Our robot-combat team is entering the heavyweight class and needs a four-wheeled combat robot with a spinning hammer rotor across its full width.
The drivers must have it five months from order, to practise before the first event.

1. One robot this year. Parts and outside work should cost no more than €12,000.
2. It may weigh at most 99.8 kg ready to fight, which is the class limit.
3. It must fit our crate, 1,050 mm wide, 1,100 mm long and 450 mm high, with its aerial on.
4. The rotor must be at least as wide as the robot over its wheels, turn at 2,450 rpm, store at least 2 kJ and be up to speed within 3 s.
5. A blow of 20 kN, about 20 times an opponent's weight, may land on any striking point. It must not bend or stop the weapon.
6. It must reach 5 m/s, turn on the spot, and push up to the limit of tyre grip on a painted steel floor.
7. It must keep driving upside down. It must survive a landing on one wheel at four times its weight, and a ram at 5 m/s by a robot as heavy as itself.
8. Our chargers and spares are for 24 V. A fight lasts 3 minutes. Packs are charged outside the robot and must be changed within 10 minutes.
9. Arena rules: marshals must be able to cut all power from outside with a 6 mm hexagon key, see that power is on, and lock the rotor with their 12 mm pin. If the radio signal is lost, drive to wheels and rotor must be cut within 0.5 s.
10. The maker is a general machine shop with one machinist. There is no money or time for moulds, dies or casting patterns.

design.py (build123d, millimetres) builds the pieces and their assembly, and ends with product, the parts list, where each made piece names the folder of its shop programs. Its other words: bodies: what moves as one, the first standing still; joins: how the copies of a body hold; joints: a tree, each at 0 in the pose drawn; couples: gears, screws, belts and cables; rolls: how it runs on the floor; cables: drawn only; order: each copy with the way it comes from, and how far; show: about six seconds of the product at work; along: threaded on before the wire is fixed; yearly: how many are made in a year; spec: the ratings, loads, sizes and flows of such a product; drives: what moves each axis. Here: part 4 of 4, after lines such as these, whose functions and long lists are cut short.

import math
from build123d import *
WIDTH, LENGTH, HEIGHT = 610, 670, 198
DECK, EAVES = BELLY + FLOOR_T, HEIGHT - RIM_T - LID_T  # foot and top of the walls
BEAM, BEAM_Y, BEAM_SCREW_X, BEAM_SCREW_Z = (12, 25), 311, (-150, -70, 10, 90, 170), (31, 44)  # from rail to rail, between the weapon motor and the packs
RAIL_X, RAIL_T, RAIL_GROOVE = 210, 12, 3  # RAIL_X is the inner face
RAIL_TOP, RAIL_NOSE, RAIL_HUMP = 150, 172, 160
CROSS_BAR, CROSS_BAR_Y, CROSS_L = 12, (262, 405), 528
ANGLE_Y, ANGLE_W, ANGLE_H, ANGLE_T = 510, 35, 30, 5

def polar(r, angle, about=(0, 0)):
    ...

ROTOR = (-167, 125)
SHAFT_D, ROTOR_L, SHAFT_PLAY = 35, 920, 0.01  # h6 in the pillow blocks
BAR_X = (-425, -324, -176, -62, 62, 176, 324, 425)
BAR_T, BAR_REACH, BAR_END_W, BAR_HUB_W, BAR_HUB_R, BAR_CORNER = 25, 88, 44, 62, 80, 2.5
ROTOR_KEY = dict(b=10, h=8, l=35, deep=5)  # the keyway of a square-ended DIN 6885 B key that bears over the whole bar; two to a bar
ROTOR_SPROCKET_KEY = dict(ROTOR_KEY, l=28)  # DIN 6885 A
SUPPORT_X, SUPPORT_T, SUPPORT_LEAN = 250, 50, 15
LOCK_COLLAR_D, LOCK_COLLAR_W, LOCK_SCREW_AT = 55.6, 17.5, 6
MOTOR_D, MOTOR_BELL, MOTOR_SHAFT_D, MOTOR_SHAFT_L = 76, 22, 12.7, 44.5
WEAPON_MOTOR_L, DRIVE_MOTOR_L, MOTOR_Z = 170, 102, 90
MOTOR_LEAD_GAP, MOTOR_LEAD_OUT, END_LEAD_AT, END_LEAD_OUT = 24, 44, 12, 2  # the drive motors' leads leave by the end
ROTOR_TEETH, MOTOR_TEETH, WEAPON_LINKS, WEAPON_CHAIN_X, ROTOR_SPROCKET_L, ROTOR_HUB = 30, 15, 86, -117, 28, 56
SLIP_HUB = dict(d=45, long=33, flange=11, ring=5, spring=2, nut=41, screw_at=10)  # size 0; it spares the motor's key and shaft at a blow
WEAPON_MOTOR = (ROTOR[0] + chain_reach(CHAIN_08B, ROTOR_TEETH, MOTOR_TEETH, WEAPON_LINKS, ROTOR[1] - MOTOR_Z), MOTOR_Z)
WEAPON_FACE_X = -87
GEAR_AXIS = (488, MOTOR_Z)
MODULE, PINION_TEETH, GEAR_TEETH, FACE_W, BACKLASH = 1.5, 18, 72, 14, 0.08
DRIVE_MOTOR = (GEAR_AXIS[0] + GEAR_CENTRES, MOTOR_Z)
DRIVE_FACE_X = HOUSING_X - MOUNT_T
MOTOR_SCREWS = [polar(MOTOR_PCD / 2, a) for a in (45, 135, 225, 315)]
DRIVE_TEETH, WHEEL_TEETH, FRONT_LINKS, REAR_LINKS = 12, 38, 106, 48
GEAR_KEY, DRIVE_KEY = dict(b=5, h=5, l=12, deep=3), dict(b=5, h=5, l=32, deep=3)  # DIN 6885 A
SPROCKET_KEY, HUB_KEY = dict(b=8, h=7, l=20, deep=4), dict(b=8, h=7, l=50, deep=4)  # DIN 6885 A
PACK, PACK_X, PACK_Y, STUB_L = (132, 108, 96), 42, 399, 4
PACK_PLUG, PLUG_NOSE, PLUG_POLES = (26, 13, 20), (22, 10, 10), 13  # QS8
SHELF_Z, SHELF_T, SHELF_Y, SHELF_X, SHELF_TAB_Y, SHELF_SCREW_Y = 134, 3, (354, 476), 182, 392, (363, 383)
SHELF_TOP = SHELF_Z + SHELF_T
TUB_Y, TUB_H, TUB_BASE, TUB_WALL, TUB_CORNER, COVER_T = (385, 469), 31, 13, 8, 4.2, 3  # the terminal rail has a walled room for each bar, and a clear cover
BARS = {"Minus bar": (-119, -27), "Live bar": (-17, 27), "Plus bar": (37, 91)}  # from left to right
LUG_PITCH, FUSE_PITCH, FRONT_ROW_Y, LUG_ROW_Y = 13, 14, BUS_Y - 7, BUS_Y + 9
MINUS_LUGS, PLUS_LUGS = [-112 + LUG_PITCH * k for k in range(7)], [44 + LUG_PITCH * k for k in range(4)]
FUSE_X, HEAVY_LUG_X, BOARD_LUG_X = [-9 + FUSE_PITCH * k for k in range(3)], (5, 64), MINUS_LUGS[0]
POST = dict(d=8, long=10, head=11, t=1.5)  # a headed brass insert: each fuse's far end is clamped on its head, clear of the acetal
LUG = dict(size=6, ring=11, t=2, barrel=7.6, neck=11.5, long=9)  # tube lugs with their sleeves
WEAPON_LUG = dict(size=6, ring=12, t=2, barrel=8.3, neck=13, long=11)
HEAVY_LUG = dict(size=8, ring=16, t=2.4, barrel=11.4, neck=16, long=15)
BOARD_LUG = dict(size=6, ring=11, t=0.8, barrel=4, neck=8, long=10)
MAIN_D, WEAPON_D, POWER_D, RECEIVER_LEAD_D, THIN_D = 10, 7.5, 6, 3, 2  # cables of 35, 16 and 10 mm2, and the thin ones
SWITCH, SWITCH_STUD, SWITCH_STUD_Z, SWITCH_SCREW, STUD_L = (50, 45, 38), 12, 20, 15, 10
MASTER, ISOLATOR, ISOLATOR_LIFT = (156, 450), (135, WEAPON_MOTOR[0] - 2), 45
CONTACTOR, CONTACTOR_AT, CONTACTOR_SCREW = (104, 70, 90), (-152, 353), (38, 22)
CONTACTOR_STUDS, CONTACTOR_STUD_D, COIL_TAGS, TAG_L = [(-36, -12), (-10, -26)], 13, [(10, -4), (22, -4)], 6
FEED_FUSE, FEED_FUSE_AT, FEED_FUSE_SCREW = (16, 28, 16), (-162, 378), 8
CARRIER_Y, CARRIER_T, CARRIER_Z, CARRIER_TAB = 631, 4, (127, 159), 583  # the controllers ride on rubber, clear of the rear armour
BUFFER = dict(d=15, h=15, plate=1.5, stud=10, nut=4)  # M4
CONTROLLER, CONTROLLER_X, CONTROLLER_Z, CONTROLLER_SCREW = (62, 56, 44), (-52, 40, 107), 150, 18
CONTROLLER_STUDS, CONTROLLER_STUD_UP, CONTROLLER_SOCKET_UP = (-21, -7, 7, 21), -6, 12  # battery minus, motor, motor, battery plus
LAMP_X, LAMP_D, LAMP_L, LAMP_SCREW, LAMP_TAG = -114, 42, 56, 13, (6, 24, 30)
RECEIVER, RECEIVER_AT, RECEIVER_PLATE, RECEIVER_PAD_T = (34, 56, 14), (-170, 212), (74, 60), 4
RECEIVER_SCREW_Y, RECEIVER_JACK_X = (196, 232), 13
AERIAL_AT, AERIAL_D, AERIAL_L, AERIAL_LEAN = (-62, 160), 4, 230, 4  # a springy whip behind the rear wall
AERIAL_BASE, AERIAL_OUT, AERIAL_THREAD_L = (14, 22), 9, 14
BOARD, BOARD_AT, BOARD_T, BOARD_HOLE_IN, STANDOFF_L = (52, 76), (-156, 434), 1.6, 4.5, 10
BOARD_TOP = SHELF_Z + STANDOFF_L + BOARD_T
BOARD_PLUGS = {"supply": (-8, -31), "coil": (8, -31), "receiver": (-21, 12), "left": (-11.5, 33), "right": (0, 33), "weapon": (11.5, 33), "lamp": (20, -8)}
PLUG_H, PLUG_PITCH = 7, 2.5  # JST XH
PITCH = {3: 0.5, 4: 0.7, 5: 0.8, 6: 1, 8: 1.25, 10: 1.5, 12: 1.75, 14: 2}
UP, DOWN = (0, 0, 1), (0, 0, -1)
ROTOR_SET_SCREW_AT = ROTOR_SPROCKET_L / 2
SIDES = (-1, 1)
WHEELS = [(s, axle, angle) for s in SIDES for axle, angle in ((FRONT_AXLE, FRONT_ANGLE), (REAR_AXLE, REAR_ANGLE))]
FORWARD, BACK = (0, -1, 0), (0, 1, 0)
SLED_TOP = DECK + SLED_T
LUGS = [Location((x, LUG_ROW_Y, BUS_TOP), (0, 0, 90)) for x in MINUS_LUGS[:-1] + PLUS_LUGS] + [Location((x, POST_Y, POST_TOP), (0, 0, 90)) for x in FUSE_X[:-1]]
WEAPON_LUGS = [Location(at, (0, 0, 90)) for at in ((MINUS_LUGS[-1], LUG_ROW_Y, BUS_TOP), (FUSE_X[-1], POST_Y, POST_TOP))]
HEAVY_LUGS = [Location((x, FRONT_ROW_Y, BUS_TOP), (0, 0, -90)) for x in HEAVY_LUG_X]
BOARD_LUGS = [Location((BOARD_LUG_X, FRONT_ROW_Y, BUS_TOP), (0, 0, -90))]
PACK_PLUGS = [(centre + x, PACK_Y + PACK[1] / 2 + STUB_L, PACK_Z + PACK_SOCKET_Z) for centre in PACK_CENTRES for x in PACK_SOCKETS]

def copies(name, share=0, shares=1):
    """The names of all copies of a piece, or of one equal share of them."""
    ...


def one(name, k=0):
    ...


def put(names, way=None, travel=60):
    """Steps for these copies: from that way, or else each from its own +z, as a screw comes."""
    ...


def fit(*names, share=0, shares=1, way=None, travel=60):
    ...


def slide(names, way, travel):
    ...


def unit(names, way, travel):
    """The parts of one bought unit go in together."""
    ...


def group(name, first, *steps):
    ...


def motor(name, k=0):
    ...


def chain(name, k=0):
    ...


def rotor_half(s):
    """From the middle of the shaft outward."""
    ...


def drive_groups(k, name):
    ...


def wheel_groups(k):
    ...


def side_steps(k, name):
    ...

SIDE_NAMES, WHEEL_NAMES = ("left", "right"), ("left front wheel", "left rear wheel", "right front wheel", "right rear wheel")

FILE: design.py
ORDER = [
    *[g for k in range(len(BAR_X)) for g in group(f"bar {k + 1}", [one("Rotor bar", k)], fit("Hammer head", share=k, shares=len(BAR_X)))],
    *group("rotor", ["Rotor shaft-1"], rotor_half(-1), rotor_half(1)),
    *[g for k, name in enumerate(SIDE_NAMES) for g in drive_groups(k, name)],
    *[g for k in range(len(WHEELS)) for g in wheel_groups(k)],
    *group("front", ["Front bulkhead-1"], fit("Support dowel", "Lid pin"), fit("Wall dowel", shares=2), fit("Rotor support", way=FORWARD), fit("Support screw", "Front panel", "Panel screw", "Panel nut", "Centre washer", "Centre bolt, thread lock")),
    *group("rear", ["Rear bulkhead-1"], fit("Wall dowel", share=1, shares=2), fit("Aerial", "Aerial nut")),
    *group("weapon motor", ["Motor plate-1"], fit("Motor clamp", way=UP), fit("Clamp foot screw"), unit(motor("Weapon"), (1, 0, 0), 240), fit("Clamp screw"), put(["Motor key-3"], travel=6),
           slide(["Motor sprocket-1"], (-1, 0, 0), 50), fit("Motor set screw", "Switch spacer", "Weapon switch"), fit("Weapon switch screw", travel=80)),
    *group("terminal rail", ["Terminal rail-1"], fit("Fuse post", *BARS, "Bus bar screw", "Drive fuse", "Weapon fuse", "Ring terminal", "Weapon lug", "Heavy lug", "Board lug",
                                                     "Terminal washer", "Heavy terminal washer", "Terminal screw", "Heavy terminal screw", "Bus cover", "Cover screw")),
    *group("shelf", ["Shelf-1"], fit("Board standoff", way=DOWN), slide(["@terminal rail"], UP, 60),
           fit("Terminal rail screw", "Master switch", "Master switch screw", "Feed fuse", "Feed fuse screw", "Control board", "Board screw")),
    *group("batteries", ["Battery tray-1"], fit("Battery pad"), fit("Battery end pad", way=UP), slide(copies("Battery pack"), UP, 60), fit("Battery strap", travel=120), fit("Strap bolt", "Strap nut", "Pack plug")),
    *group("stiffener", ["Floor stiffener-1"], fit("Stiffener nut")),
    *group("floor", ["Floor-1"], fit("Tray nut", travel=10), slide(["@stiffener"], UP, 30), fit("Stiffener screw")),
    {"put": ["@front"]},
    *slide(["@left drive", "@right drive"], BACK, 60), *fit("Rail screw", shares=2), *fit("Floor beam", way=DOWN), *fit("Beam screw, thread lock"),
    *fit("Controller carrier", way=BACK), *fit("Buffer washer", "Buffer screw, thread lock"), *fit("Speed controller", "Power lamp", way=UP), *fit("Controller screw"),
    *[step for k, s in enumerate(SIDES) for step in slide([f"@axle {2 * k + i}" for i in (1, 2)], (s, 0, 0), 120) + chain("Front chain", k) + chain("Rear chain", k)],
    *fit("Chain shoe", "Left rear shoe", "Right rear shoe", way=UP), *fit("Shoe washer", "Shoe screw"),
    *slide(["@rear"], BACK, 120), *fit("Rail screw", share=1, shares=2),
    *[step for k, name in enumerate(SIDE_NAMES) for step in side_steps(k, name)],
    *slide(["@floor"], DOWN, 60), *fit("Floor screw, thread lock", "Side floor screw"),
    *slide(["@weapon motor"], UP, 220), *fit("Plate bolt"), *fit("Plate washer", "Plate nut", travel=200),
    *slide(["@rotor"], (0, *polar(-1, -SUPPORT_LEAN)), 150), *fit("Pillow washer", "Pillow bolt"), *chain("Weapon chain"),
    *fit("Contactor", travel=200), *fit("Contactor screw"),
    *slide(["@shelf"], UP, 100), *fit("Shelf screw, thread lock", "Receiver plate", "Receiver plate screw, thread lock", "Receiver pad", "Radio receiver"),
    *slide(["@batteries"], DOWN, 130), *fit("Tray screw"),
    *fit("Cross bar", "Cross angle", way=UP), *fit("Cross screw", "Lid", "Side rim", "End rim", "Rim screw"),
]


def made(name, material, finish):
    return {name: {"folder": name.lower().replace(" ", "_"), "material": material, "finish": finish}}


def bought(what, material, finish, grams, threads=()):
    return {"bought": what, "material": material, "finish": finish, "grams": grams, **({"threads": list(threads)} if threads else {})}


def female(size, start, end):
    return {"male": False, "d": size, "pitch": PITCH[size], "from": list(start), "to": list(end)}


def feet(spots):
    return [female(5, (*p, 0), (*p, 12)) for p in spots]


def key_piece(key, form="A", steel="steel C45"):
    return bought(f"parallel key DIN6885 {form} {key['b']} x {key['h']} x {key['l']}, {steel}", steel, "bright steel", round(key["b"] * key["h"] * (key["l"] - 0.2 * key["b"] * (form == "A")) * 0.00785, 1))


def motor_pieces(name, what, can, ends, armature):
    return {name + " motor": bought(what, "steel", "#8c8080 paint", can), name + " armature": bought(what, "steel", "bright steel", armature),
            name + " motor ends": bought(what, "aluminium", "aluminium", ends, [female(5, (*p, 0), (*p, -14)) for p in MOTOR_SCREWS])}


def chain_piece(size, links, grams_a_link):
    return bought(f"ISO 606 roller chain {size}, {links} links with a connecting link", "steel", "steel", round(grams_a_link * links))


def insert_pieces(name, what, finish, housing, outer, inner):
    return {name + " housing": bought(what, "cast iron", finish, housing), name + " outer ring": bought(what, "bearing steel 100Cr6 with rubber seals", "bright steel", outer),
            name + " inner ring": bought(what, "bearing steel 100Cr6", "bright steel", inner)}


AL, SHEET, TOUGH, BLACK, YELLOW, BRASSY = "aluminium 6061-T6", "aluminium 5052-H32", "alloy steel 42CrMo4", "#1e1a1c paint", "#f5c518 paint", "#b8973c paint"
ANODISED = "black anodised"
# Screws in metal that have no lock nut are set with thread lock; the rim screws have a nylon patch instead, since thread lock cracks the lid.
STANDARD = {
    "ISO10642 M5x14": ["Tray screw", "Bus bar screw"], "ISO10642 M5x16": ["Strap bolt", "Motor screw"], "ISO10642 M5x20": ["Cross screw"], "ISO10642 M5x60": ["Weapon switch screw"],
    "ISO10642 M6x20": ["Clamp foot screw"], "ISO10642 M8x25": ["Cap screw, thread lock"], "ISO10642 M10x25": ["End screw, thread lock"],
    "ISO7380 M4x8": ["Buffer screw, thread lock"], "ISO7380 M4x12": ["Cover screw"],
    "ISO7380 M5x12": ["Floor screw, thread lock", "Side floor screw", "Stiffener screw", "Shaft screw, thread lock", "Shelf screw, thread lock", "Master switch screw", "Contactor screw", "Controller screw",
                      "Feed fuse screw", "Receiver plate screw, thread lock"],
    "ISO7380 M5x16": ["Panel screw", "Terminal rail screw"], "ISO7380 M6x12": ["Terminal screw"], "ISO7380 M6x40": ["Rail screw"], "ISO7380 M8x12": ["Heavy terminal screw"],
    "ISO7380 M8x20": ["Wall screw, thread lock"], "ISO7380 M8x25": ["Plate bolt"],
    "ISO4762 M5x16": ["Collar screw", "Motor flange screw, thread lock"], "ISO4762 M5x25": ["Housing screw", "Beam screw, thread lock"], "ISO4762 M6x16": ["Wheel screw"], "ISO4762 M6x35": ["Clamp screw"],
    "ISO4762 M10x35": ["Support screw"], "ISO4017 M6x40": ["Shoe screw"], "ISO4017 M12x30": ["Centre bolt, thread lock"], "ISO4017 M14x50": ["Pillow bolt"],
    "ISO4026 M4x4": ["Pinion set screw"], "ISO4026 M4x10": ["Motor set screw"], "ISO4026 M6x8": ["Sleeve set screw"], "ISO4026 M6x10": ["Rotor set screw"], "ISO4026 M8x10": ["Pillow set screw"],
    "ISO7045 M3x6": ["Board screw"], "ISO7040 M5": ["Panel nut", "Strap nut"], "ISO7040 M8": ["Plate nut", "Aerial nut"], "ISO7040 M10": ["Flange nut"],
    "ISO7089 M4": ["Buffer washer"], "ISO7089 M6": ["Terminal washer"], "ISO7089 M8": ["Plate washer", "Heavy terminal washer"],
    "ISO2338 5x16": ["Housing dowel", "Lid pin"], "ISO2338 6x16": ["Wall dowel"], "ISO2338 8x24": ["Support dowel"],
    "CLINCH M5": ["Clinch nut", "Tray nut", "Stiffener nut"], "STUD M10x35": ["Flange stud"], "STANDOFF M3x10": ["Board standoff"],
    "BEARING 6003": ["Axle bearing", "Axle bearing inner ring", "Gear bearing", "Gear bearing inner ring"], "BEARING 6903": ["Housing bearing", "Housing bearing inner ring"],
}
PILLOW_BLOCK = "pillow block with a sealed insert ball bearing HC207 and eccentric locking collar in a wide housing, shaft 35, 47.6 high, bolts 127 apart"
RUBBER_BUFFER = "rubber buffer mount 15 x 15 M4, stud 10 mm and tapped hole"
POWER_SWITCH = bought("battery isolator switch, hexagon key, 48 V 400 A, 1000 A for 1 min", "nylon", "white plastic", 150, feet([(s * SWITCH_SCREW, 0) for s in SIDES]))
PIECES = {
    **made("Left wall", AL, BLACK), **made("Right wall", AL, BLACK), **made("Front bulkhead", AL, BLACK), **made("Rear bulkhead", AL, BLACK),
    **made("Left rail", AL, "aluminium"), **made("Right rail", AL, "aluminium"), **made("Floor", AL, BLACK), **made("Front panel", SHEET, "#c8380f paint"),
    **made("Lid", "PC", "clear"), **made("Side rim", AL, YELLOW), **made("End rim", AL, YELLOW), **made("Cross bar", AL, "#efe8b8 paint"), **made("Cross angle", AL, "aluminium"),
    **made("Floor beam", AL, "aluminium"), **made("Floor stiffener", AL, "aluminium"), **made("Motor flange", AL, "aluminium"), **made("Controller carrier", SHEET, BLACK),
    **made("Rotor support", AL, "aluminium"), **made("Rotor shaft", TOUGH, "bright steel"), **made("Rotor bar", TOUGH, "blackened steel"), **made("Hammer head", TOUGH, "bright steel"),
    **made("End plate", "aluminium 7075-T6", "aluminium"),
    **made("Clamp collar", "aluminium 7075-T6", ANODISED), **made("Short sleeve", AL, ANODISED), **made("Long sleeve", AL, ANODISED), **made("Motor plate", AL, "aluminium"), **made("Motor clamp", AL, "aluminium"),
    **made("Gear housing", AL, "aluminium"), **made("Pinion", "case-hardening steel 16MnCr5", "steel"), **made("Gear", "case-hardening steel 16MnCr5", "steel"), **made("Gear shaft", TOUGH, "bright steel"),
    **made("Axle", TOUGH, "bright steel"), **made("Wheel sprocket", "aluminium 7075-T6", "aluminium"), **made("Inner spacer", AL, "aluminium"), **made("Outer spacer", AL, "aluminium"),
    **made("Wheel hub", AL, "aluminium"), **made("Rim half", AL, "aluminium"), **made("Hub cap", AL, "aluminium"), **made("Chain shoe", "acetal (POM)", "white plastic"),
    **made("Left rear shoe", "acetal (POM)", "white plastic"), **made("Right rear shoe", "acetal (POM)", "white plastic"),
    **made("Battery tray", SHEET, "aluminium"), **made("Battery strap", SHEET, "#f07818 paint"), **made("Battery pad", "foam", "black foam"), **made("Battery end pad", "foam", "black foam"),
    **made("Receiver pad", "foam", "black foam"),
    **made("Shelf", AL, "aluminium"), **made("Bus cover", "PC", "clear"), **made("Receiver plate", SHEET, BLACK), **made("Terminal rail", "acetal (POM)", "#3f7fe8 plastic"),
    **made("Plus bar", "copper", "copper"), **made("Live bar", "copper", "copper"), **made("Minus bar", "copper", "copper"), **made("Control board", "FR4", "#2858b8 plastic"),
    **{name: {"bought": what} for what, names in STANDARD.items() for name in names},
    **{name: {"bought": what, "finish": "blackened steel"} for what, names in STANDARD.items() for name in names if "screw" in name},
    "Rim screw": {"bought": "ISO10642 M5x25", "finish": "zinc steel"},
    **motor_pieces("Weapon", "brushed neodymium DC motor 76 x 170, 24 V, 4900 rpm, 3400 W peak, 26.3 N m stall, with suppression capacitors", 1250, 450, 1400),
    **motor_pieces("Drive", "brushed neodymium DC motor 76 x 102, 24 V, 6000 rpm, 2200 W peak, 13.9 N m stall, with suppression capacitors", 570, 450, 700),
    "Weapon chain": chain_piece("08B-1", WEAPON_LINKS, 8.9), "Front chain": chain_piece("06B-1", FRONT_LINKS, 3.9), "Rear chain": chain_piece("06B-1", REAR_LINKS, 3.9),
    **insert_pieces("Pillow block", PILLOW_BLOCK, BRASSY, 1120, 264, 165),
    "Pillow block collar": bought(PILLOW_BLOCK, "steel C45", "blackened steel", 165, [female(8, (LOCK_COLLAR_D / 2, 0, LOCK_SCREW_AT), (SHAFT_D / 2, 0, LOCK_SCREW_AT))]),
    **insert_pieces("Flange unit", "flanged ball bearing unit UCF205, sealed, shaft 25, bolts 70 apart", "#b9a98a paint", 640, 105, 86),
    "Rotor key": key_piece(dict(ROTOR_KEY, l=BAR_T), "B", TOUGH), "Rotor sprocket key": key_piece(ROTOR_SPROCKET_KEY, "A", TOUGH),  # hardened and tempered like the shaft
    "Gear key": key_piece(GEAR_KEY), "Drive key": key_piece(DRIVE_KEY), "Sprocket key": key_piece(SPROCKET_KEY), "Hub key": key_piece(HUB_KEY),
    "Motor key": bought("parallel key 1/8 inch square, round ends, 24 long", "steel C45", "bright steel", 1.9),
    "Rotor sprocket": bought("sprocket 08B-1, 30 teeth, bore 35, hub 56, keyway 10, hardened teeth", "steel C45", "blackened steel", 790, [female(6, (-ROTOR_HUB / 2, 0, ROTOR_SET_SCREW_AT), (-SHAFT_D / 2, 0, ROTOR_SET_SCREW_AT))]),
    "Motor sprocket": bought("slip hub 45 x 33, set to 20 N m, with plate sprocket 08B-1, 15 teeth, bore 12.7, keyway 3.2, hardened teeth", "steel C45", "steel", 350,
                             [female(4, (-SLIP_HUB["d"] / 2, 0, SLIP_HUB["screw_at"]), (-MOTOR_SHAFT_D / 2, 0, SLIP_HUB["screw_at"]))]),
    "Drive sprocket": bought("sprocket 06B-1, 12 teeth, bore 15, hub faced to 20, keyway 5, hardened teeth", "steel C45", "steel", 68),
    "Tyre": bought("kart tyre 9 x 3.5-5, slick, with a foam insert, 230 x 88", "rubber", "#8a7872 rubber", 1250),
    "Pillow washer": bought("heavy washer DIN7349 M14, 36 x 6, yellow zinc", "steel C45", "brass", 39.6),  # thick enough to bridge the slot
    "Support ring": bought("support ring DIN988 S 17 x 24 x 2, hardened and ground", "spring steel", "steel", 3.5),
    "Centre washer": bought("large or penny washer ISO7093 M12, 37 x 3, yellow zinc steel", "mild steel", "brass", 22.2),
    "Shoe washer": bought("large or penny washer ISO7093 M6, 18 x 1.6, zinc steel", "mild steel", "zinc steel", 2.8),
    "Shaft washer": bought("shaft end washer for M5, 20 x 3, hardened", "steel C45", "zinc steel", 6.9),
    "Switch spacer": bought("aluminium round spacer M5 x 45, plain, outside 10", "aluminium", "aluminium", 7),
    "Battery pack": bought("hard-case LiFePO4 battery pack 25.6 V 10 Ah, 280 A, 480 A for 10 s; two strings of 8 pouch cells 5 Ah 30 C, 120 x 46 x 11, on foam, each string with a slow 100 A fuse, "
                           "protection and balancing board, thermistor and QS8 socket", "glass-fibre case in shrink sleeve", "#2f5068 plastic", 2650),
    "Pack plug": bought("QS8 plug, two poles, keyed, anti-spark, 110 A, 300 A peak, with its cap", "nylon and brass", "yellow plastic", 16),
    "Master switch": POWER_SWITCH, "Weapon switch": POWER_SWITCH,
    "Contactor": bought("sealed DC contactor 500 A continuous, breaks 2000 A, coil 24 V 0.5 A", "nylon and steel", "black plastic", 640, feet([(s * CONTACTOR_SCREW[0], s * CONTACTOR_SCREW[1]) for s in SIDES])),
    "Speed controller": bought("reversing brushed motor speed controller 24 V, 160 A, 400 A peak, settable current limit with stall fold-back, thermal cut-back, radio pulse input, brakes when the pulses stop",
                               "aluminium", "#2c2428 paint", 260, feet([(s * CONTROLLER_SCREW, 0) for s in SIDES])),
    "Buffer stud": bought(RUBBER_BUFFER, "zinc steel", "zinc steel", 2.9, [dict(female(4, (0, 0, 0), (0, 0, -BUFFER["stud"])), male=True)]),
    "Buffer rubber": bought(RUBBER_BUFFER, "rubber, 55 shore a", "black rubber", 2.4),
    "Buffer nut": bought(RUBBER_BUFFER, "zinc steel", "zinc steel", 2.3, [female(4, (0, 0, BUFFER["h"]), (0, 0, BUFFER["h"] - BUFFER["nut"]))]),
    "Power lamp": bought("LED beacon lamp 24 V 1 W, on a cast base", "aluminium, with a polycarbonate lens", "#6a5a38 plastic", 90, feet([(s * LAMP_SCREW, 0) for s in SIDES])),
    "Radio receiver": bought("radio receiver 5 V 30 mA, 6 channels, failsafe, with an aerial socket", "ABS", "#e4dcec plastic", 28),
    "Aerial": bought("whip aerial 230 long, spring wire in a nylon sleeve, on an elbow base M8, with its coaxial lead", "nylon and spring steel", "#e4dcec plastic", 22,
                     [dict(female(8, (0, 0, 0), (0, 0, -AERIAL_THREAD_L)), male=True)]),
    "Ring terminal": bought("tube cable lug M6, 10 mm2, with yellow shrink sleeve", "copper, tinned", "yellow plastic", 3.8),
    "Weapon lug": bought("tube cable lug M6, 16 mm2, with yellow shrink sleeve", "copper, tinned", "yellow plastic", 5.1),
    "Heavy lug": bought("tube cable lug M8, 35 mm2, with blue shrink sleeve", "copper, tinned", "#3f7fe8 plastic", 11.5),
    "Board lug": bought("tube cable lug M6, 1.5 mm2, with red shrink sleeve", "copper, tinned", "red plastic", 1),
    "Drive fuse": bought("bolt-down fuse MIDI 32 V 100 A, slow, holes M6", "copper, tinned", "#3f7fe8 plastic", 4),
    "Weapon fuse": bought("bolt-down fuse MIDI 32 V 200 A, slow, holes M6", "copper, tinned", "#6a4a30 plastic", 4),
    "Fuse post": bought("headed heat-set insert M6, knurled, 10 long for a hole of 8, head 11 x 1.5", "brass", "brass", 3, [female(6, (0, 0, 0), (0, 0, -POST["t"] - POST["long"]))]),
    "Feed fuse": bought("fuse holder with a blade fuse 32 V 3 A", "nylon", "black plastic", 10, feet([(0, s * FEED_FUSE_SCREW) for s in SIDES])),
}

WHEEL_PARTS = ("Axle", "Axle bearing inner ring", "Wheel sprocket", "Sprocket key", "Hub key", "Inner spacer", "Outer spacer", "Flange unit inner ring", "Wheel hub", "Rim half", "Tyre", "Wheel screw", "Hub cap", "Cap screw, thread lock")
GEAR_PARTS = ("Gear shaft", "Gear", "Gear key", "Drive key", "Housing bearing inner ring", "Gear bearing inner ring", "Support ring", "Drive sprocket", "Shaft washer", "Shaft screw, thread lock")
ROTOR_PARTS = ("Rotor shaft", "Rotor bar", "Hammer head", "Rotor key", "Rotor sprocket key", "Clamp collar", "Collar screw", "Short sleeve", "Long sleeve", "Rotor sprocket", "Rotor set screw", "End plate",
               "End screw, thread lock", "Sleeve set screw", "Pillow block inner ring", "Pillow block collar", "Pillow set screw")
BODIES = {
    "frame": ["Front bulkhead-1"],
    "rotor": [c for name in ROTOR_PARTS for c in copies(name)],
    "weapon armature": ["Weapon armature-1", "Motor key-3", "Motor sprocket-1", "Motor set screw-1"],
    **{body: [c for name in WHEEL_PARTS for c in copies(name, k, 4)] for k, body in enumerate(WHEEL_NAMES)},
    **{f"{side} gear shaft": [c for name in GEAR_PARTS for c in copies(name, k, 2)] for k, side in enumerate(SIDE_NAMES)},
    **{f"{side} armature": [one(name, k) for name in ("Drive armature", "Motor key", "Pinion", "Pinion set screw")] for k, side in enumerate(SIDE_NAMES)},
}
JOINS = [
    *[[one("Hammer head", k), one("Rotor bar", k // 2), "weld"] for k in range(2 * len(BAR_X))],  # 8 mm TIG fillets on both flanks, preheated; the weldment is then hardened and tempered tough
    *[[collar, "Rotor shaft-1", "clamp"] for collar in copies("Clamp collar")],
    *[[clamp, "Weapon motor-1", "clamp"] for clamp in copies("Motor clamp")],
    *[[nut, f"{side.title()} wall-1", "press"] for k, side in enumerate(SIDE_NAMES) for nut in copies("Clinch nut", k, 2) + copies("Flange stud", k, 2)],
    *[[pin, f"{end} bulkhead-1", "press"] for k, end in enumerate(("Front", "Rear")) for pin in copies("Wall dowel", k, 2)],
    *[[nut, "Floor stiffener-1", "press"] for nut in copies("Stiffener nut")],
    *[[post, "Terminal rail-1", "press"] for post in copies("Fuse post")],
    *[[name, f"{side.title()} rail-1", "press"] for k, side in enumerate(SIDE_NAMES) for name in (one("Gear bearing", k), *copies("Axle bearing", k, 2))],
    *[[one(name + " bearing inner ring", k), one("Gear shaft", k), "press"] for k in (0, 1) for name in ("Gear", "Housing")],
    *[[one("Axle bearing inner ring", k), one("Axle", k), "press"] for k in range(4)],
    *[[one("Housing dowel", k), one("Gear housing", k // 2), "press"] for k in range(4)],
    *[[pin, "Front bulkhead-1", "press"] for pin in copies("Support dowel") + copies("Lid pin")],
    *[[one("Tyre", k // 2), one("Rim half", k), "glue"] for k in range(8)],  # bonded on the bead seats, and squeezed between the lips
    *[[nut, "Floor-1", "press"] for nut in copies("Tray nut")],
    *[[one("Pack plug", k), one("Battery pack", k // 2), "press"] for k in range(4)],  # pushed home and pulled out by hand; the sprung pins hold them
    *[[post, "Shelf-1", "press"] for post in copies("Board standoff")],
    ["Receiver pad-1", "Receiver plate-1", "glue"], ["Radio receiver-1", "Receiver pad-1", "glue"], *[[pad, "Battery tray-1", "glue"] for pad in ["Battery pad-1", *copies("Battery end pad")]],  # self-adhesive foam
]


def hinge(name, x, centre):
    return {"name": name, "type": "hinge", "on": "frame", "moves": name, "at": [x, *centre], "axis": [1, 0, 0]}


def side_couples(k, side):
    shaft, sprockets = f"{side} gear shaft", copies("Drive sprocket", k, 2)
    return [{"follows": shaft, "drive": f"{side} rear wheel", "between": [sprockets[1], one("Wheel sprocket", 2 * k + 1)], "belt": one("Rear chain", k)},
            {"follows": f"{side} front wheel", "drive": shaft, "between": [one("Wheel sprocket", 2 * k), sprockets[0]], "belt": one("Front chain", k)},
            {"follows": f"{side} armature", "drive": shaft, "ratio": -GEAR_TEETH / PINION_TEETH, "between": [one("Pinion", k), one("Gear", k)]}]


# ---------------------------------------------------------------- cables
RED, ORANGE, BLUE, DARK, WHITE = "#d02818", "#f07818", "#3f8cf0", "#281c1c", "#e8e0d0"
CABLE_BEND = 3.1  # the bend's radius in diameters
STUD_Y, STUD_Z = CARRIER_Y - CONTROLLER[1] - TAG_L, CONTROLLER_Z + CONTROLLER_STUD_UP
LEFT_STUDS, RIGHT_STUDS, WEAPON_STUDS = ([(x + step, STUD_Y, STUD_Z) for step in CONTROLLER_STUDS] for x in CONTROLLER_X)
WEAPON_OUTLETS = [(WEAPON_FACE_X + WEAPON_MOTOR_L - MOTOR_BELL / 2, WEAPON_MOTOR[0] + s * MOTOR_LEAD_GAP / 2, MOTOR_Z + MOTOR_LEAD_OUT) for s in SIDES]
MASTER_STUDS = [(MASTER[0] + s * SWITCH_STUD, MASTER[1] - SWITCH[1] / 2 - STUD_L, SHELF_TOP + SWITCH_STUD_Z) for s in SIDES]
ISOLATOR_STUDS = [(ISOLATOR[0] + s * SWITCH_STUD, ISOLATOR[1] + SWITCH[1] / 2 + STUD_L, SLED_TOP + ISOLATOR_LIFT + SWITCH_STUD_Z) for s in SIDES]
CONTACTOR_OUT, CONTACTOR_IN = ((CONTACTOR_AT[0] + x, CONTACTOR_AT[1] + y, DECK + CONTACTOR[2] + STUD_L) for x, y in CONTACTOR_STUDS)
RECEIVER_SOCKET = (RECEIVER_AT[0], RECEIVER_AT[1] + RECEIVER[1] / 2 + STUB_L, RAIL_TOP + SHELF_T + RECEIVER_PAD_T + RECEIVER[2] / 2)
FEED_IN, FEED_OUT = (FEED_FUSE_AT[0], FEED_FUSE_AT[1] - FEED_FUSE[1] / 2 - 2, SHELF_TOP + FEED_FUSE[2] / 2), (FEED_FUSE_AT[0], FEED_FUSE_AT[1] + FEED_FUSE[1] / 2 - 5, SHELF_TOP + FEED_FUSE[2] + 2)
ARC_Y, ARC_TOP, ARC_DIP, ARC_CREST = (342, 330), 179, (20, 158), (-75, 95)  # the blue arcs
# The ways of the other leads
RISER_Y, RISER_Z, BIGHT = (500, 507), ((82, 92, 102, 112), (102, 90, 90, 102)), 40  # the packs' minus and plus leads, with slack for the tray to drop 45
LANE_X, LANE_Z = (106, 115, 124), (STUD_Z - 2, STUD_Z + 7)  # the weapon's leads
BEHIND_TUB, CROSSING_Y, SIGNAL_Y = 490, (521, 531), (548, 541, 534)
UNDER_ANGLE, OVER_LUGS, UNDER_LID, OVER_MOTORS = EAVES - ANGLE_H - 7, 166, 176, 134
LAMP_LANE, AERIAL_LANE, RECEIVER_LANE = -152, -192, -202


def lead(d, colour, *corners):
    """A cable from its first point to its last, with the corners between them rounded."""
    points = [Vector(p) for p in corners]
    ways = [(b - a).normalized() for a, b in zip(points, points[1:])]
    through = [(points[0], ways[0])]
    for corner, before, after in zip(points[1:], ways, ways[1:]):
        reach = CABLE_BEND * d * math.tan(math.radians(before.get_angle(after)) / 2)
        through += [(corner - before * reach, before), (corner + after * reach, after)]
    through.append((points[-1], ways[-1]))
    return {"d": d, "finish": f"{colour} rubber", "through": [["frame", [round(v, 2) for v in p], [round(v, 3) for v in way]] for p, way in through]}


def out_of(end, way, far):
    """A terminal, and a corner so far before it."""
    return end, tuple(Vector(end) + Vector(way) * far)


def into(end, way, far):
    return out_of(end, way, far)[::-1]


def plug(name, pin=0):
    return (BOARD_AT[0] + BOARD_PLUGS[name][0] + pin * PLUG_PITCH, BOARD_AT[1] + BOARD_PLUGS[name][1], BOARD_TOP + PLUG_H)


def lug_end(places, lug):
    return [tuple((place * Pos(lug["neck"] + lug["long"], 0, lug["barrel"] / 2)).position) for place in places]


LUG_ENDS, WEAPON_ENDS, HEAVY_ENDS, BOARD_ENDS = lug_end(LUGS, LUG), lug_end(WEAPON_LUGS, WEAPON_LUG), lug_end(HEAVY_LUGS, HEAVY_LUG), lug_end(BOARD_LUGS, BOARD_LUG)
MINUS_ENDS, PLUS_ENDS, FUSED_ENDS = LUG_ENDS[:6], LUG_ENDS[6:10], LUG_ENDS[10:]


def at_y(point, y):
    return (point[0], y, point[2])


def pack_lead(k, plus):
    """From a pack's plug up behind the shelf and across to its lug; one that would rise straight makes a bight."""
    (x, y, z), end, plane, level = PACK_PLUGS[k], (MINUS_ENDS, PLUS_ENDS)[plus][k], RISER_Y[plus], RISER_Z[plus][k]
    x += SIDES[plus] * PLUG_POLES / 2
    turn = x + BIGHT * (abs(end[0] - x) < BIGHT)
    low = [(x, plane, z)] + [(turn, plane, z)] * (turn != x)
    return lead(POWER_D, (RED, ORANGE)[plus], (x, y + PACK_PLUG[2], z), *low, (turn, plane, level), (end[0], plane, level), at_y(end, plane), end)


def feed(d, colour, end, stud, *between):
    """From a lug down under the cross angle to a controller's stud."""
    return lead(d, colour, end, at_y(end, BEHIND_TUB), *between, *into(stud, FORWARD, 2 * d + 4))


def motor_leads(s, studs):
    """From the motor's end, the upper lead to the nearer stud."""
    x, y = s * (DRIVE_FACE_X - DRIVE_MOTOR_L - END_LEAD_OUT), DRIVE_MOTOR[0] - END_LEAD_AT
    return [lead(POWER_D, colour, *out_of((x, y, MOTOR_Z + t * MOTOR_LEAD_GAP / 2), (-s, 0, 0), far), at_y(stud, y), stud) for colour, t, far, stud in zip((RED, DARK), (1, -1), (25, 38), studs)]


def down_the_lane(k):
    """From one of the weapon controller's studs forward, beside the terminal rail and under the blue arcs."""
    return *out_of(WEAPON_STUDS[k + 1], FORWARD, 20), (LANE_X[k], ANGLE_Y, LANE_Z[0]), (LANE_X[k], ARC_Y[1] - 14, LANE_Z[0])


def lamp_lead(colour, s):
    tag = (LAMP_X - LAMP_TAG[1], CARRIER_Y - LAMP_TAG[2], CONTROLLER_Z + s * LAMP_TAG[0])
    start, x = plug("lamp", s / 2), LAMP_LANE + 2 * s
    return lead(THIN_D, colour, *out_of(start, UP, 8), (start[0], SHELF_Y[1], start[2] + 8), (x + 16, ANGLE_Y - 8, UNDER_ANGLE), (x, CROSSING_Y[1], UNDER_ANGLE), *into(tag, (-1, 0, 0), tag[0] - x))


def signal_lead(name, x, y):
    lane, z = plug(name)[0], CONTROLLER_Z + CONTROLLER_SOCKET_UP
    return lead(THIN_D, WHITE, *out_of(plug(name), UP, 12), (lane, ANGLE_Y - 10, UNDER_ANGLE + 5), (lane, ANGLE_Y + 10, UNDER_ANGLE + 5), (lane, y, UNDER_LID - 4), (x, y, UNDER_LID - 4), *into((x, STUD_Y, z), FORWARD, 10))


# The supply rails and what hangs on them
#   Battery rail, 25.6 V, 400 A, 960 A for 10 s: four strings in parallel, each with its slow 100 A fuse, its plug and two 10 mm2 leads to the plus bar and the minus bar.
#     Both drives and the weapon at their limits take 730 A, 183 A a string, for the half second that the rotor needs to gather speed.
#   Switched rail: plus bar, master switch, contactor, by the blue 35 mm2 cables. The master switch cuts everything.
#   Live rail: from the contactor to the live bar, and from there through a fuse to each speed controller. All three are wired alike: minus, motor, motor, plus.
#   Control rail: from the contactor's input stud by 40 mm of 2.5 mm2 wire to the 3 A feed fuse, then to the board. It lights the power lamp (40 mA) whenever the master switch is on.
#   The board holds the contactor's coil (0.5 A) by two wires, and passes the three channels, only while long pulses arrive on the arming channel. A tenth of a second after
#     the stop button on the transmitter is pressed or the signal is lost, it drops the contactor and cuts the pulses, and the controllers brake the wheels and the rotor.
#   Receiver rail, 5 V, 1 A: from the board's converter, by a six-core lead that brings back four channels. A coaxial lead runs from the receiver to the aerial.
#   Left and right drive motor: first and second controller, 100 A fuse, limited to 170 A, two 10 mm2 leads each; pulses by a three-core lead from the board.
#   Weapon motor: third controller, 200 A fuse, fed through the weapon switch, limited to 390 A, two 16 mm2 leads; pulses likewise.
#   A motor that stays stalled for half a second is folded back to 80 A by its controller.
#   Each motor's four leads are joined in pairs and drawn as two; the ties that bundle the leads are left out
CABLES = [
    *[pack_lead(k, plus) for k in range(len(PACK_PLUGS)) for plus in (False, True)],
    lead(MAIN_D, BLUE, HEAVY_ENDS[1], at_y(HEAVY_ENDS[1], ARC_Y[0]), (MASTER_STUDS[0][0], ARC_Y[0], HEAVY_ENDS[1][2]), *into(MASTER_STUDS[0], FORWARD, 15)),
    lead(MAIN_D, BLUE, *out_of(MASTER_STUDS[1], FORWARD, 20), (MASTER_STUDS[1][0], ARC_Y[1], OVER_LUGS + 4), (ARC_CREST[1], ARC_Y[1], ARC_TOP), (ARC_DIP[0], ARC_Y[1], ARC_DIP[1]), (ARC_CREST[0], ARC_Y[1], ARC_TOP),
         (*CONTACTOR_IN[:2], OVER_LUGS + 4), CONTACTOR_IN),
    lead(MAIN_D, BLUE, HEAVY_ENDS[0], at_y(HEAVY_ENDS[0], ARC_Y[0]), (ARC_CREST[0], ARC_Y[0], ARC_TOP), (*CONTACTOR_OUT[:2], OVER_LUGS + 4), CONTACTOR_OUT),
    feed(POWER_D, RED, MINUS_ENDS[4], LEFT_STUDS[0], (MINUS_LUGS[4], ANGLE_Y + 2, STUD_Z)),
    feed(POWER_D, ORANGE, FUSED_ENDS[0], LEFT_STUDS[3], (FUSE_X[0], ANGLE_Y, UNDER_ANGLE)),
    feed(POWER_D, RED, MINUS_ENDS[5], RIGHT_STUDS[0], (MINUS_LUGS[5], CROSSING_Y[1], OVER_MOTORS), (RIGHT_STUDS[0][0], CROSSING_Y[1], OVER_MOTORS)),
    feed(POWER_D, ORANGE, FUSED_ENDS[1], RIGHT_STUDS[3], (FUSE_X[1], ANGLE_Y, UNDER_ANGLE)),
    *motor_leads(-1, LEFT_STUDS[1:3]), *motor_leads(1, RIGHT_STUDS[2:0:-1]),
    feed(WEAPON_D, RED, WEAPON_ENDS[0], WEAPON_STUDS[0], (MINUS_LUGS[6], CROSSING_Y[0], OVER_MOTORS), (WEAPON_STUDS[0][0], CROSSING_Y[0], OVER_MOTORS)),
    lead(WEAPON_D, ORANGE, WEAPON_ENDS[1], at_y(WEAPON_ENDS[1], RISER_Y[0] + 4), (LANE_X[2], RISER_Y[0] + 4, UNDER_LID + 4), (LANE_X[2], FRONT_ROW_Y, LANE_Z[1]), (LANE_X[2], ARC_Y[0], LANE_Z[1]),
         (ISOLATOR_STUDS[1][0], ARC_Y[1] - 16, LANE_Z[0]), *into(ISOLATOR_STUDS[1], BACK, 24)),
    lead(WEAPON_D, ORANGE, *down_the_lane(2), *into(ISOLATOR_STUDS[0], BACK, 24)),
    *[lead(WEAPON_D, RED, *down_the_lane(k), (LANE_X[k], CROSS_BAR_Y[0] + 24, OVER_LUGS - 4), *into(WEAPON_OUTLETS[1 - k], UP, 26)) for k in (0, 1)],
    lamp_lead(ORANGE, -1), lamp_lead(RED, 1),
    lead(RECEIVER_LEAD_D, ORANGE, *out_of(tuple(Vector(CONTACTOR_IN) + (0, CONTACTOR_STUD_D / 2, -STUD_L / 2)), BACK, 16), *into(FEED_IN, FORWARD, 12)),
    lead(THIN_D, ORANGE, *out_of(FEED_OUT, UP, 8), *into(plug("supply", -0.5), UP, 10)),
    lead(THIN_D, DARK, *out_of(BOARD_ENDS[0], FORWARD, 10), (BOARD_AT[0] + 12, TUB_Y[0] - 8, OVER_LUGS), *into(plug("supply", 0.5), UP, 14)),
    *[lead(THIN_D, colour, *out_of((CONTACTOR_AT[0] + x, CONTACTOR_AT[1] + y, DECK + CONTACTOR[2] + TAG_L), UP, 24), *into(plug("coil", pin), UP, 10))
      for colour, (x, y), pin in zip((ORANGE, WHITE), COIL_TAGS, (-0.5, 0.5))],
    lead(RECEIVER_LEAD_D, WHITE, *out_of(RECEIVER_SOCKET, BACK, 30), (RECEIVER_LANE, BEAM_Y - 10, OVER_LUGS), (RECEIVER_LANE, plug("receiver")[1], OVER_LUGS), *into(plug("receiver"), UP, 12)),
    lead(THIN_D, DARK, *out_of(tuple(Vector(RECEIVER_SOCKET) + (RECEIVER_JACK_X, 0, 0)), BACK, 36), (RECEIVER_LANE, BEAM_Y, OVER_LUGS + 4), (RECEIVER_LANE, SHELF_Y[1], OVER_LUGS + 4),
         (AERIAL_LANE + 16, ANGLE_Y - 8, UNDER_ANGLE + 5), (AERIAL_LANE + 16, CROSSING_Y[0], UNDER_ANGLE + 5), (AERIAL_LANE + 16, STUD_Y, UNDER_LID), (AERIAL_AT[0], CARRIER_Y + 2, UNDER_LID),
         *into((AERIAL_AT[0], LENGTH - AERIAL_THREAD_L, AERIAL_AT[1]), FORWARD, 10)),
    *[signal_lead(name, x, y) for name, x, y in zip(("left", "right", "weapon"), CONTROLLER_X, SIGNAL_Y)],
]

product = {
    "name": "Four-wheeled combat robot with a hammer rotor",
    "yearly": 1,  # a team's one-off
    "pieces": PIECES,
    "bodies": BODIES,
    "joins": JOINS,
    "joints": [hinge("rotor", 0, ROTOR), hinge("weapon armature", WEAPON_FACE_X, WEAPON_MOTOR),
               *[hinge(name, s * WIDTH / 2, axle) for name, (s, axle, _) in zip(WHEEL_NAMES, WHEELS)],
               *[hinge(f"{side} {name}", s * RAIL_X, centre) for s, side in zip(SIDES, SIDE_NAMES) for name, centre in (("gear shaft", GEAR_AXIS), ("armature", DRIVE_MOTOR))]],
    "couples": [{"follows": "weapon armature", "drive": "rotor", "between": ["Motor sprocket-1", "Rotor sprocket-1"], "belt": "Weapon chain-1"},
                *[couple for k, side in enumerate(SIDE_NAMES) for couple in side_couples(k, side)]],
    # Rotor: 30 to 15 teeth, 51 A at best efficiency, 390 A at stall. Each side: 72 to 18 and 38 to 12 teeth, 12.7 to 1 in all.
    "drives": [{"joint": "rotor", "by": ["Weapon motor-1", "Weapon armature-1"], "rated": 4.3, "peak": 36, "speed": 14700},
               *[{"joint": f"{side} rear wheel", "by": [one("Drive motor", k), one("Drive armature", k)], "rated": 15, "peak": 80, "speed": 2840} for k, side in enumerate(SIDE_NAMES)]],
    "rolls": {"along": [0, -1, 0], "wheels": [[name, one("Tyre", k)] for k, name in enumerate(WHEEL_NAMES)]},
    "cables": CABLES,
    "order": ORDER,
    "show": [{"move": {"rotor": -360}, "seconds": 1.5}, {"move": {"roll": 700, "rotor": -1440}, "seconds": 2.5, "steady": True}, {"move": {"roll": 0, "rotor": -2160}, "seconds": 2}],
    "spec": {"grams": 98000, "volts": 24, "run_hours": 0.05, "size": [ROTOR_L, None, None], "use": "vehicle", "g2_per_hz": 0.04, "rpm": 2450},  # mass: an estimate, just under the class limit of 99.8 kg
}
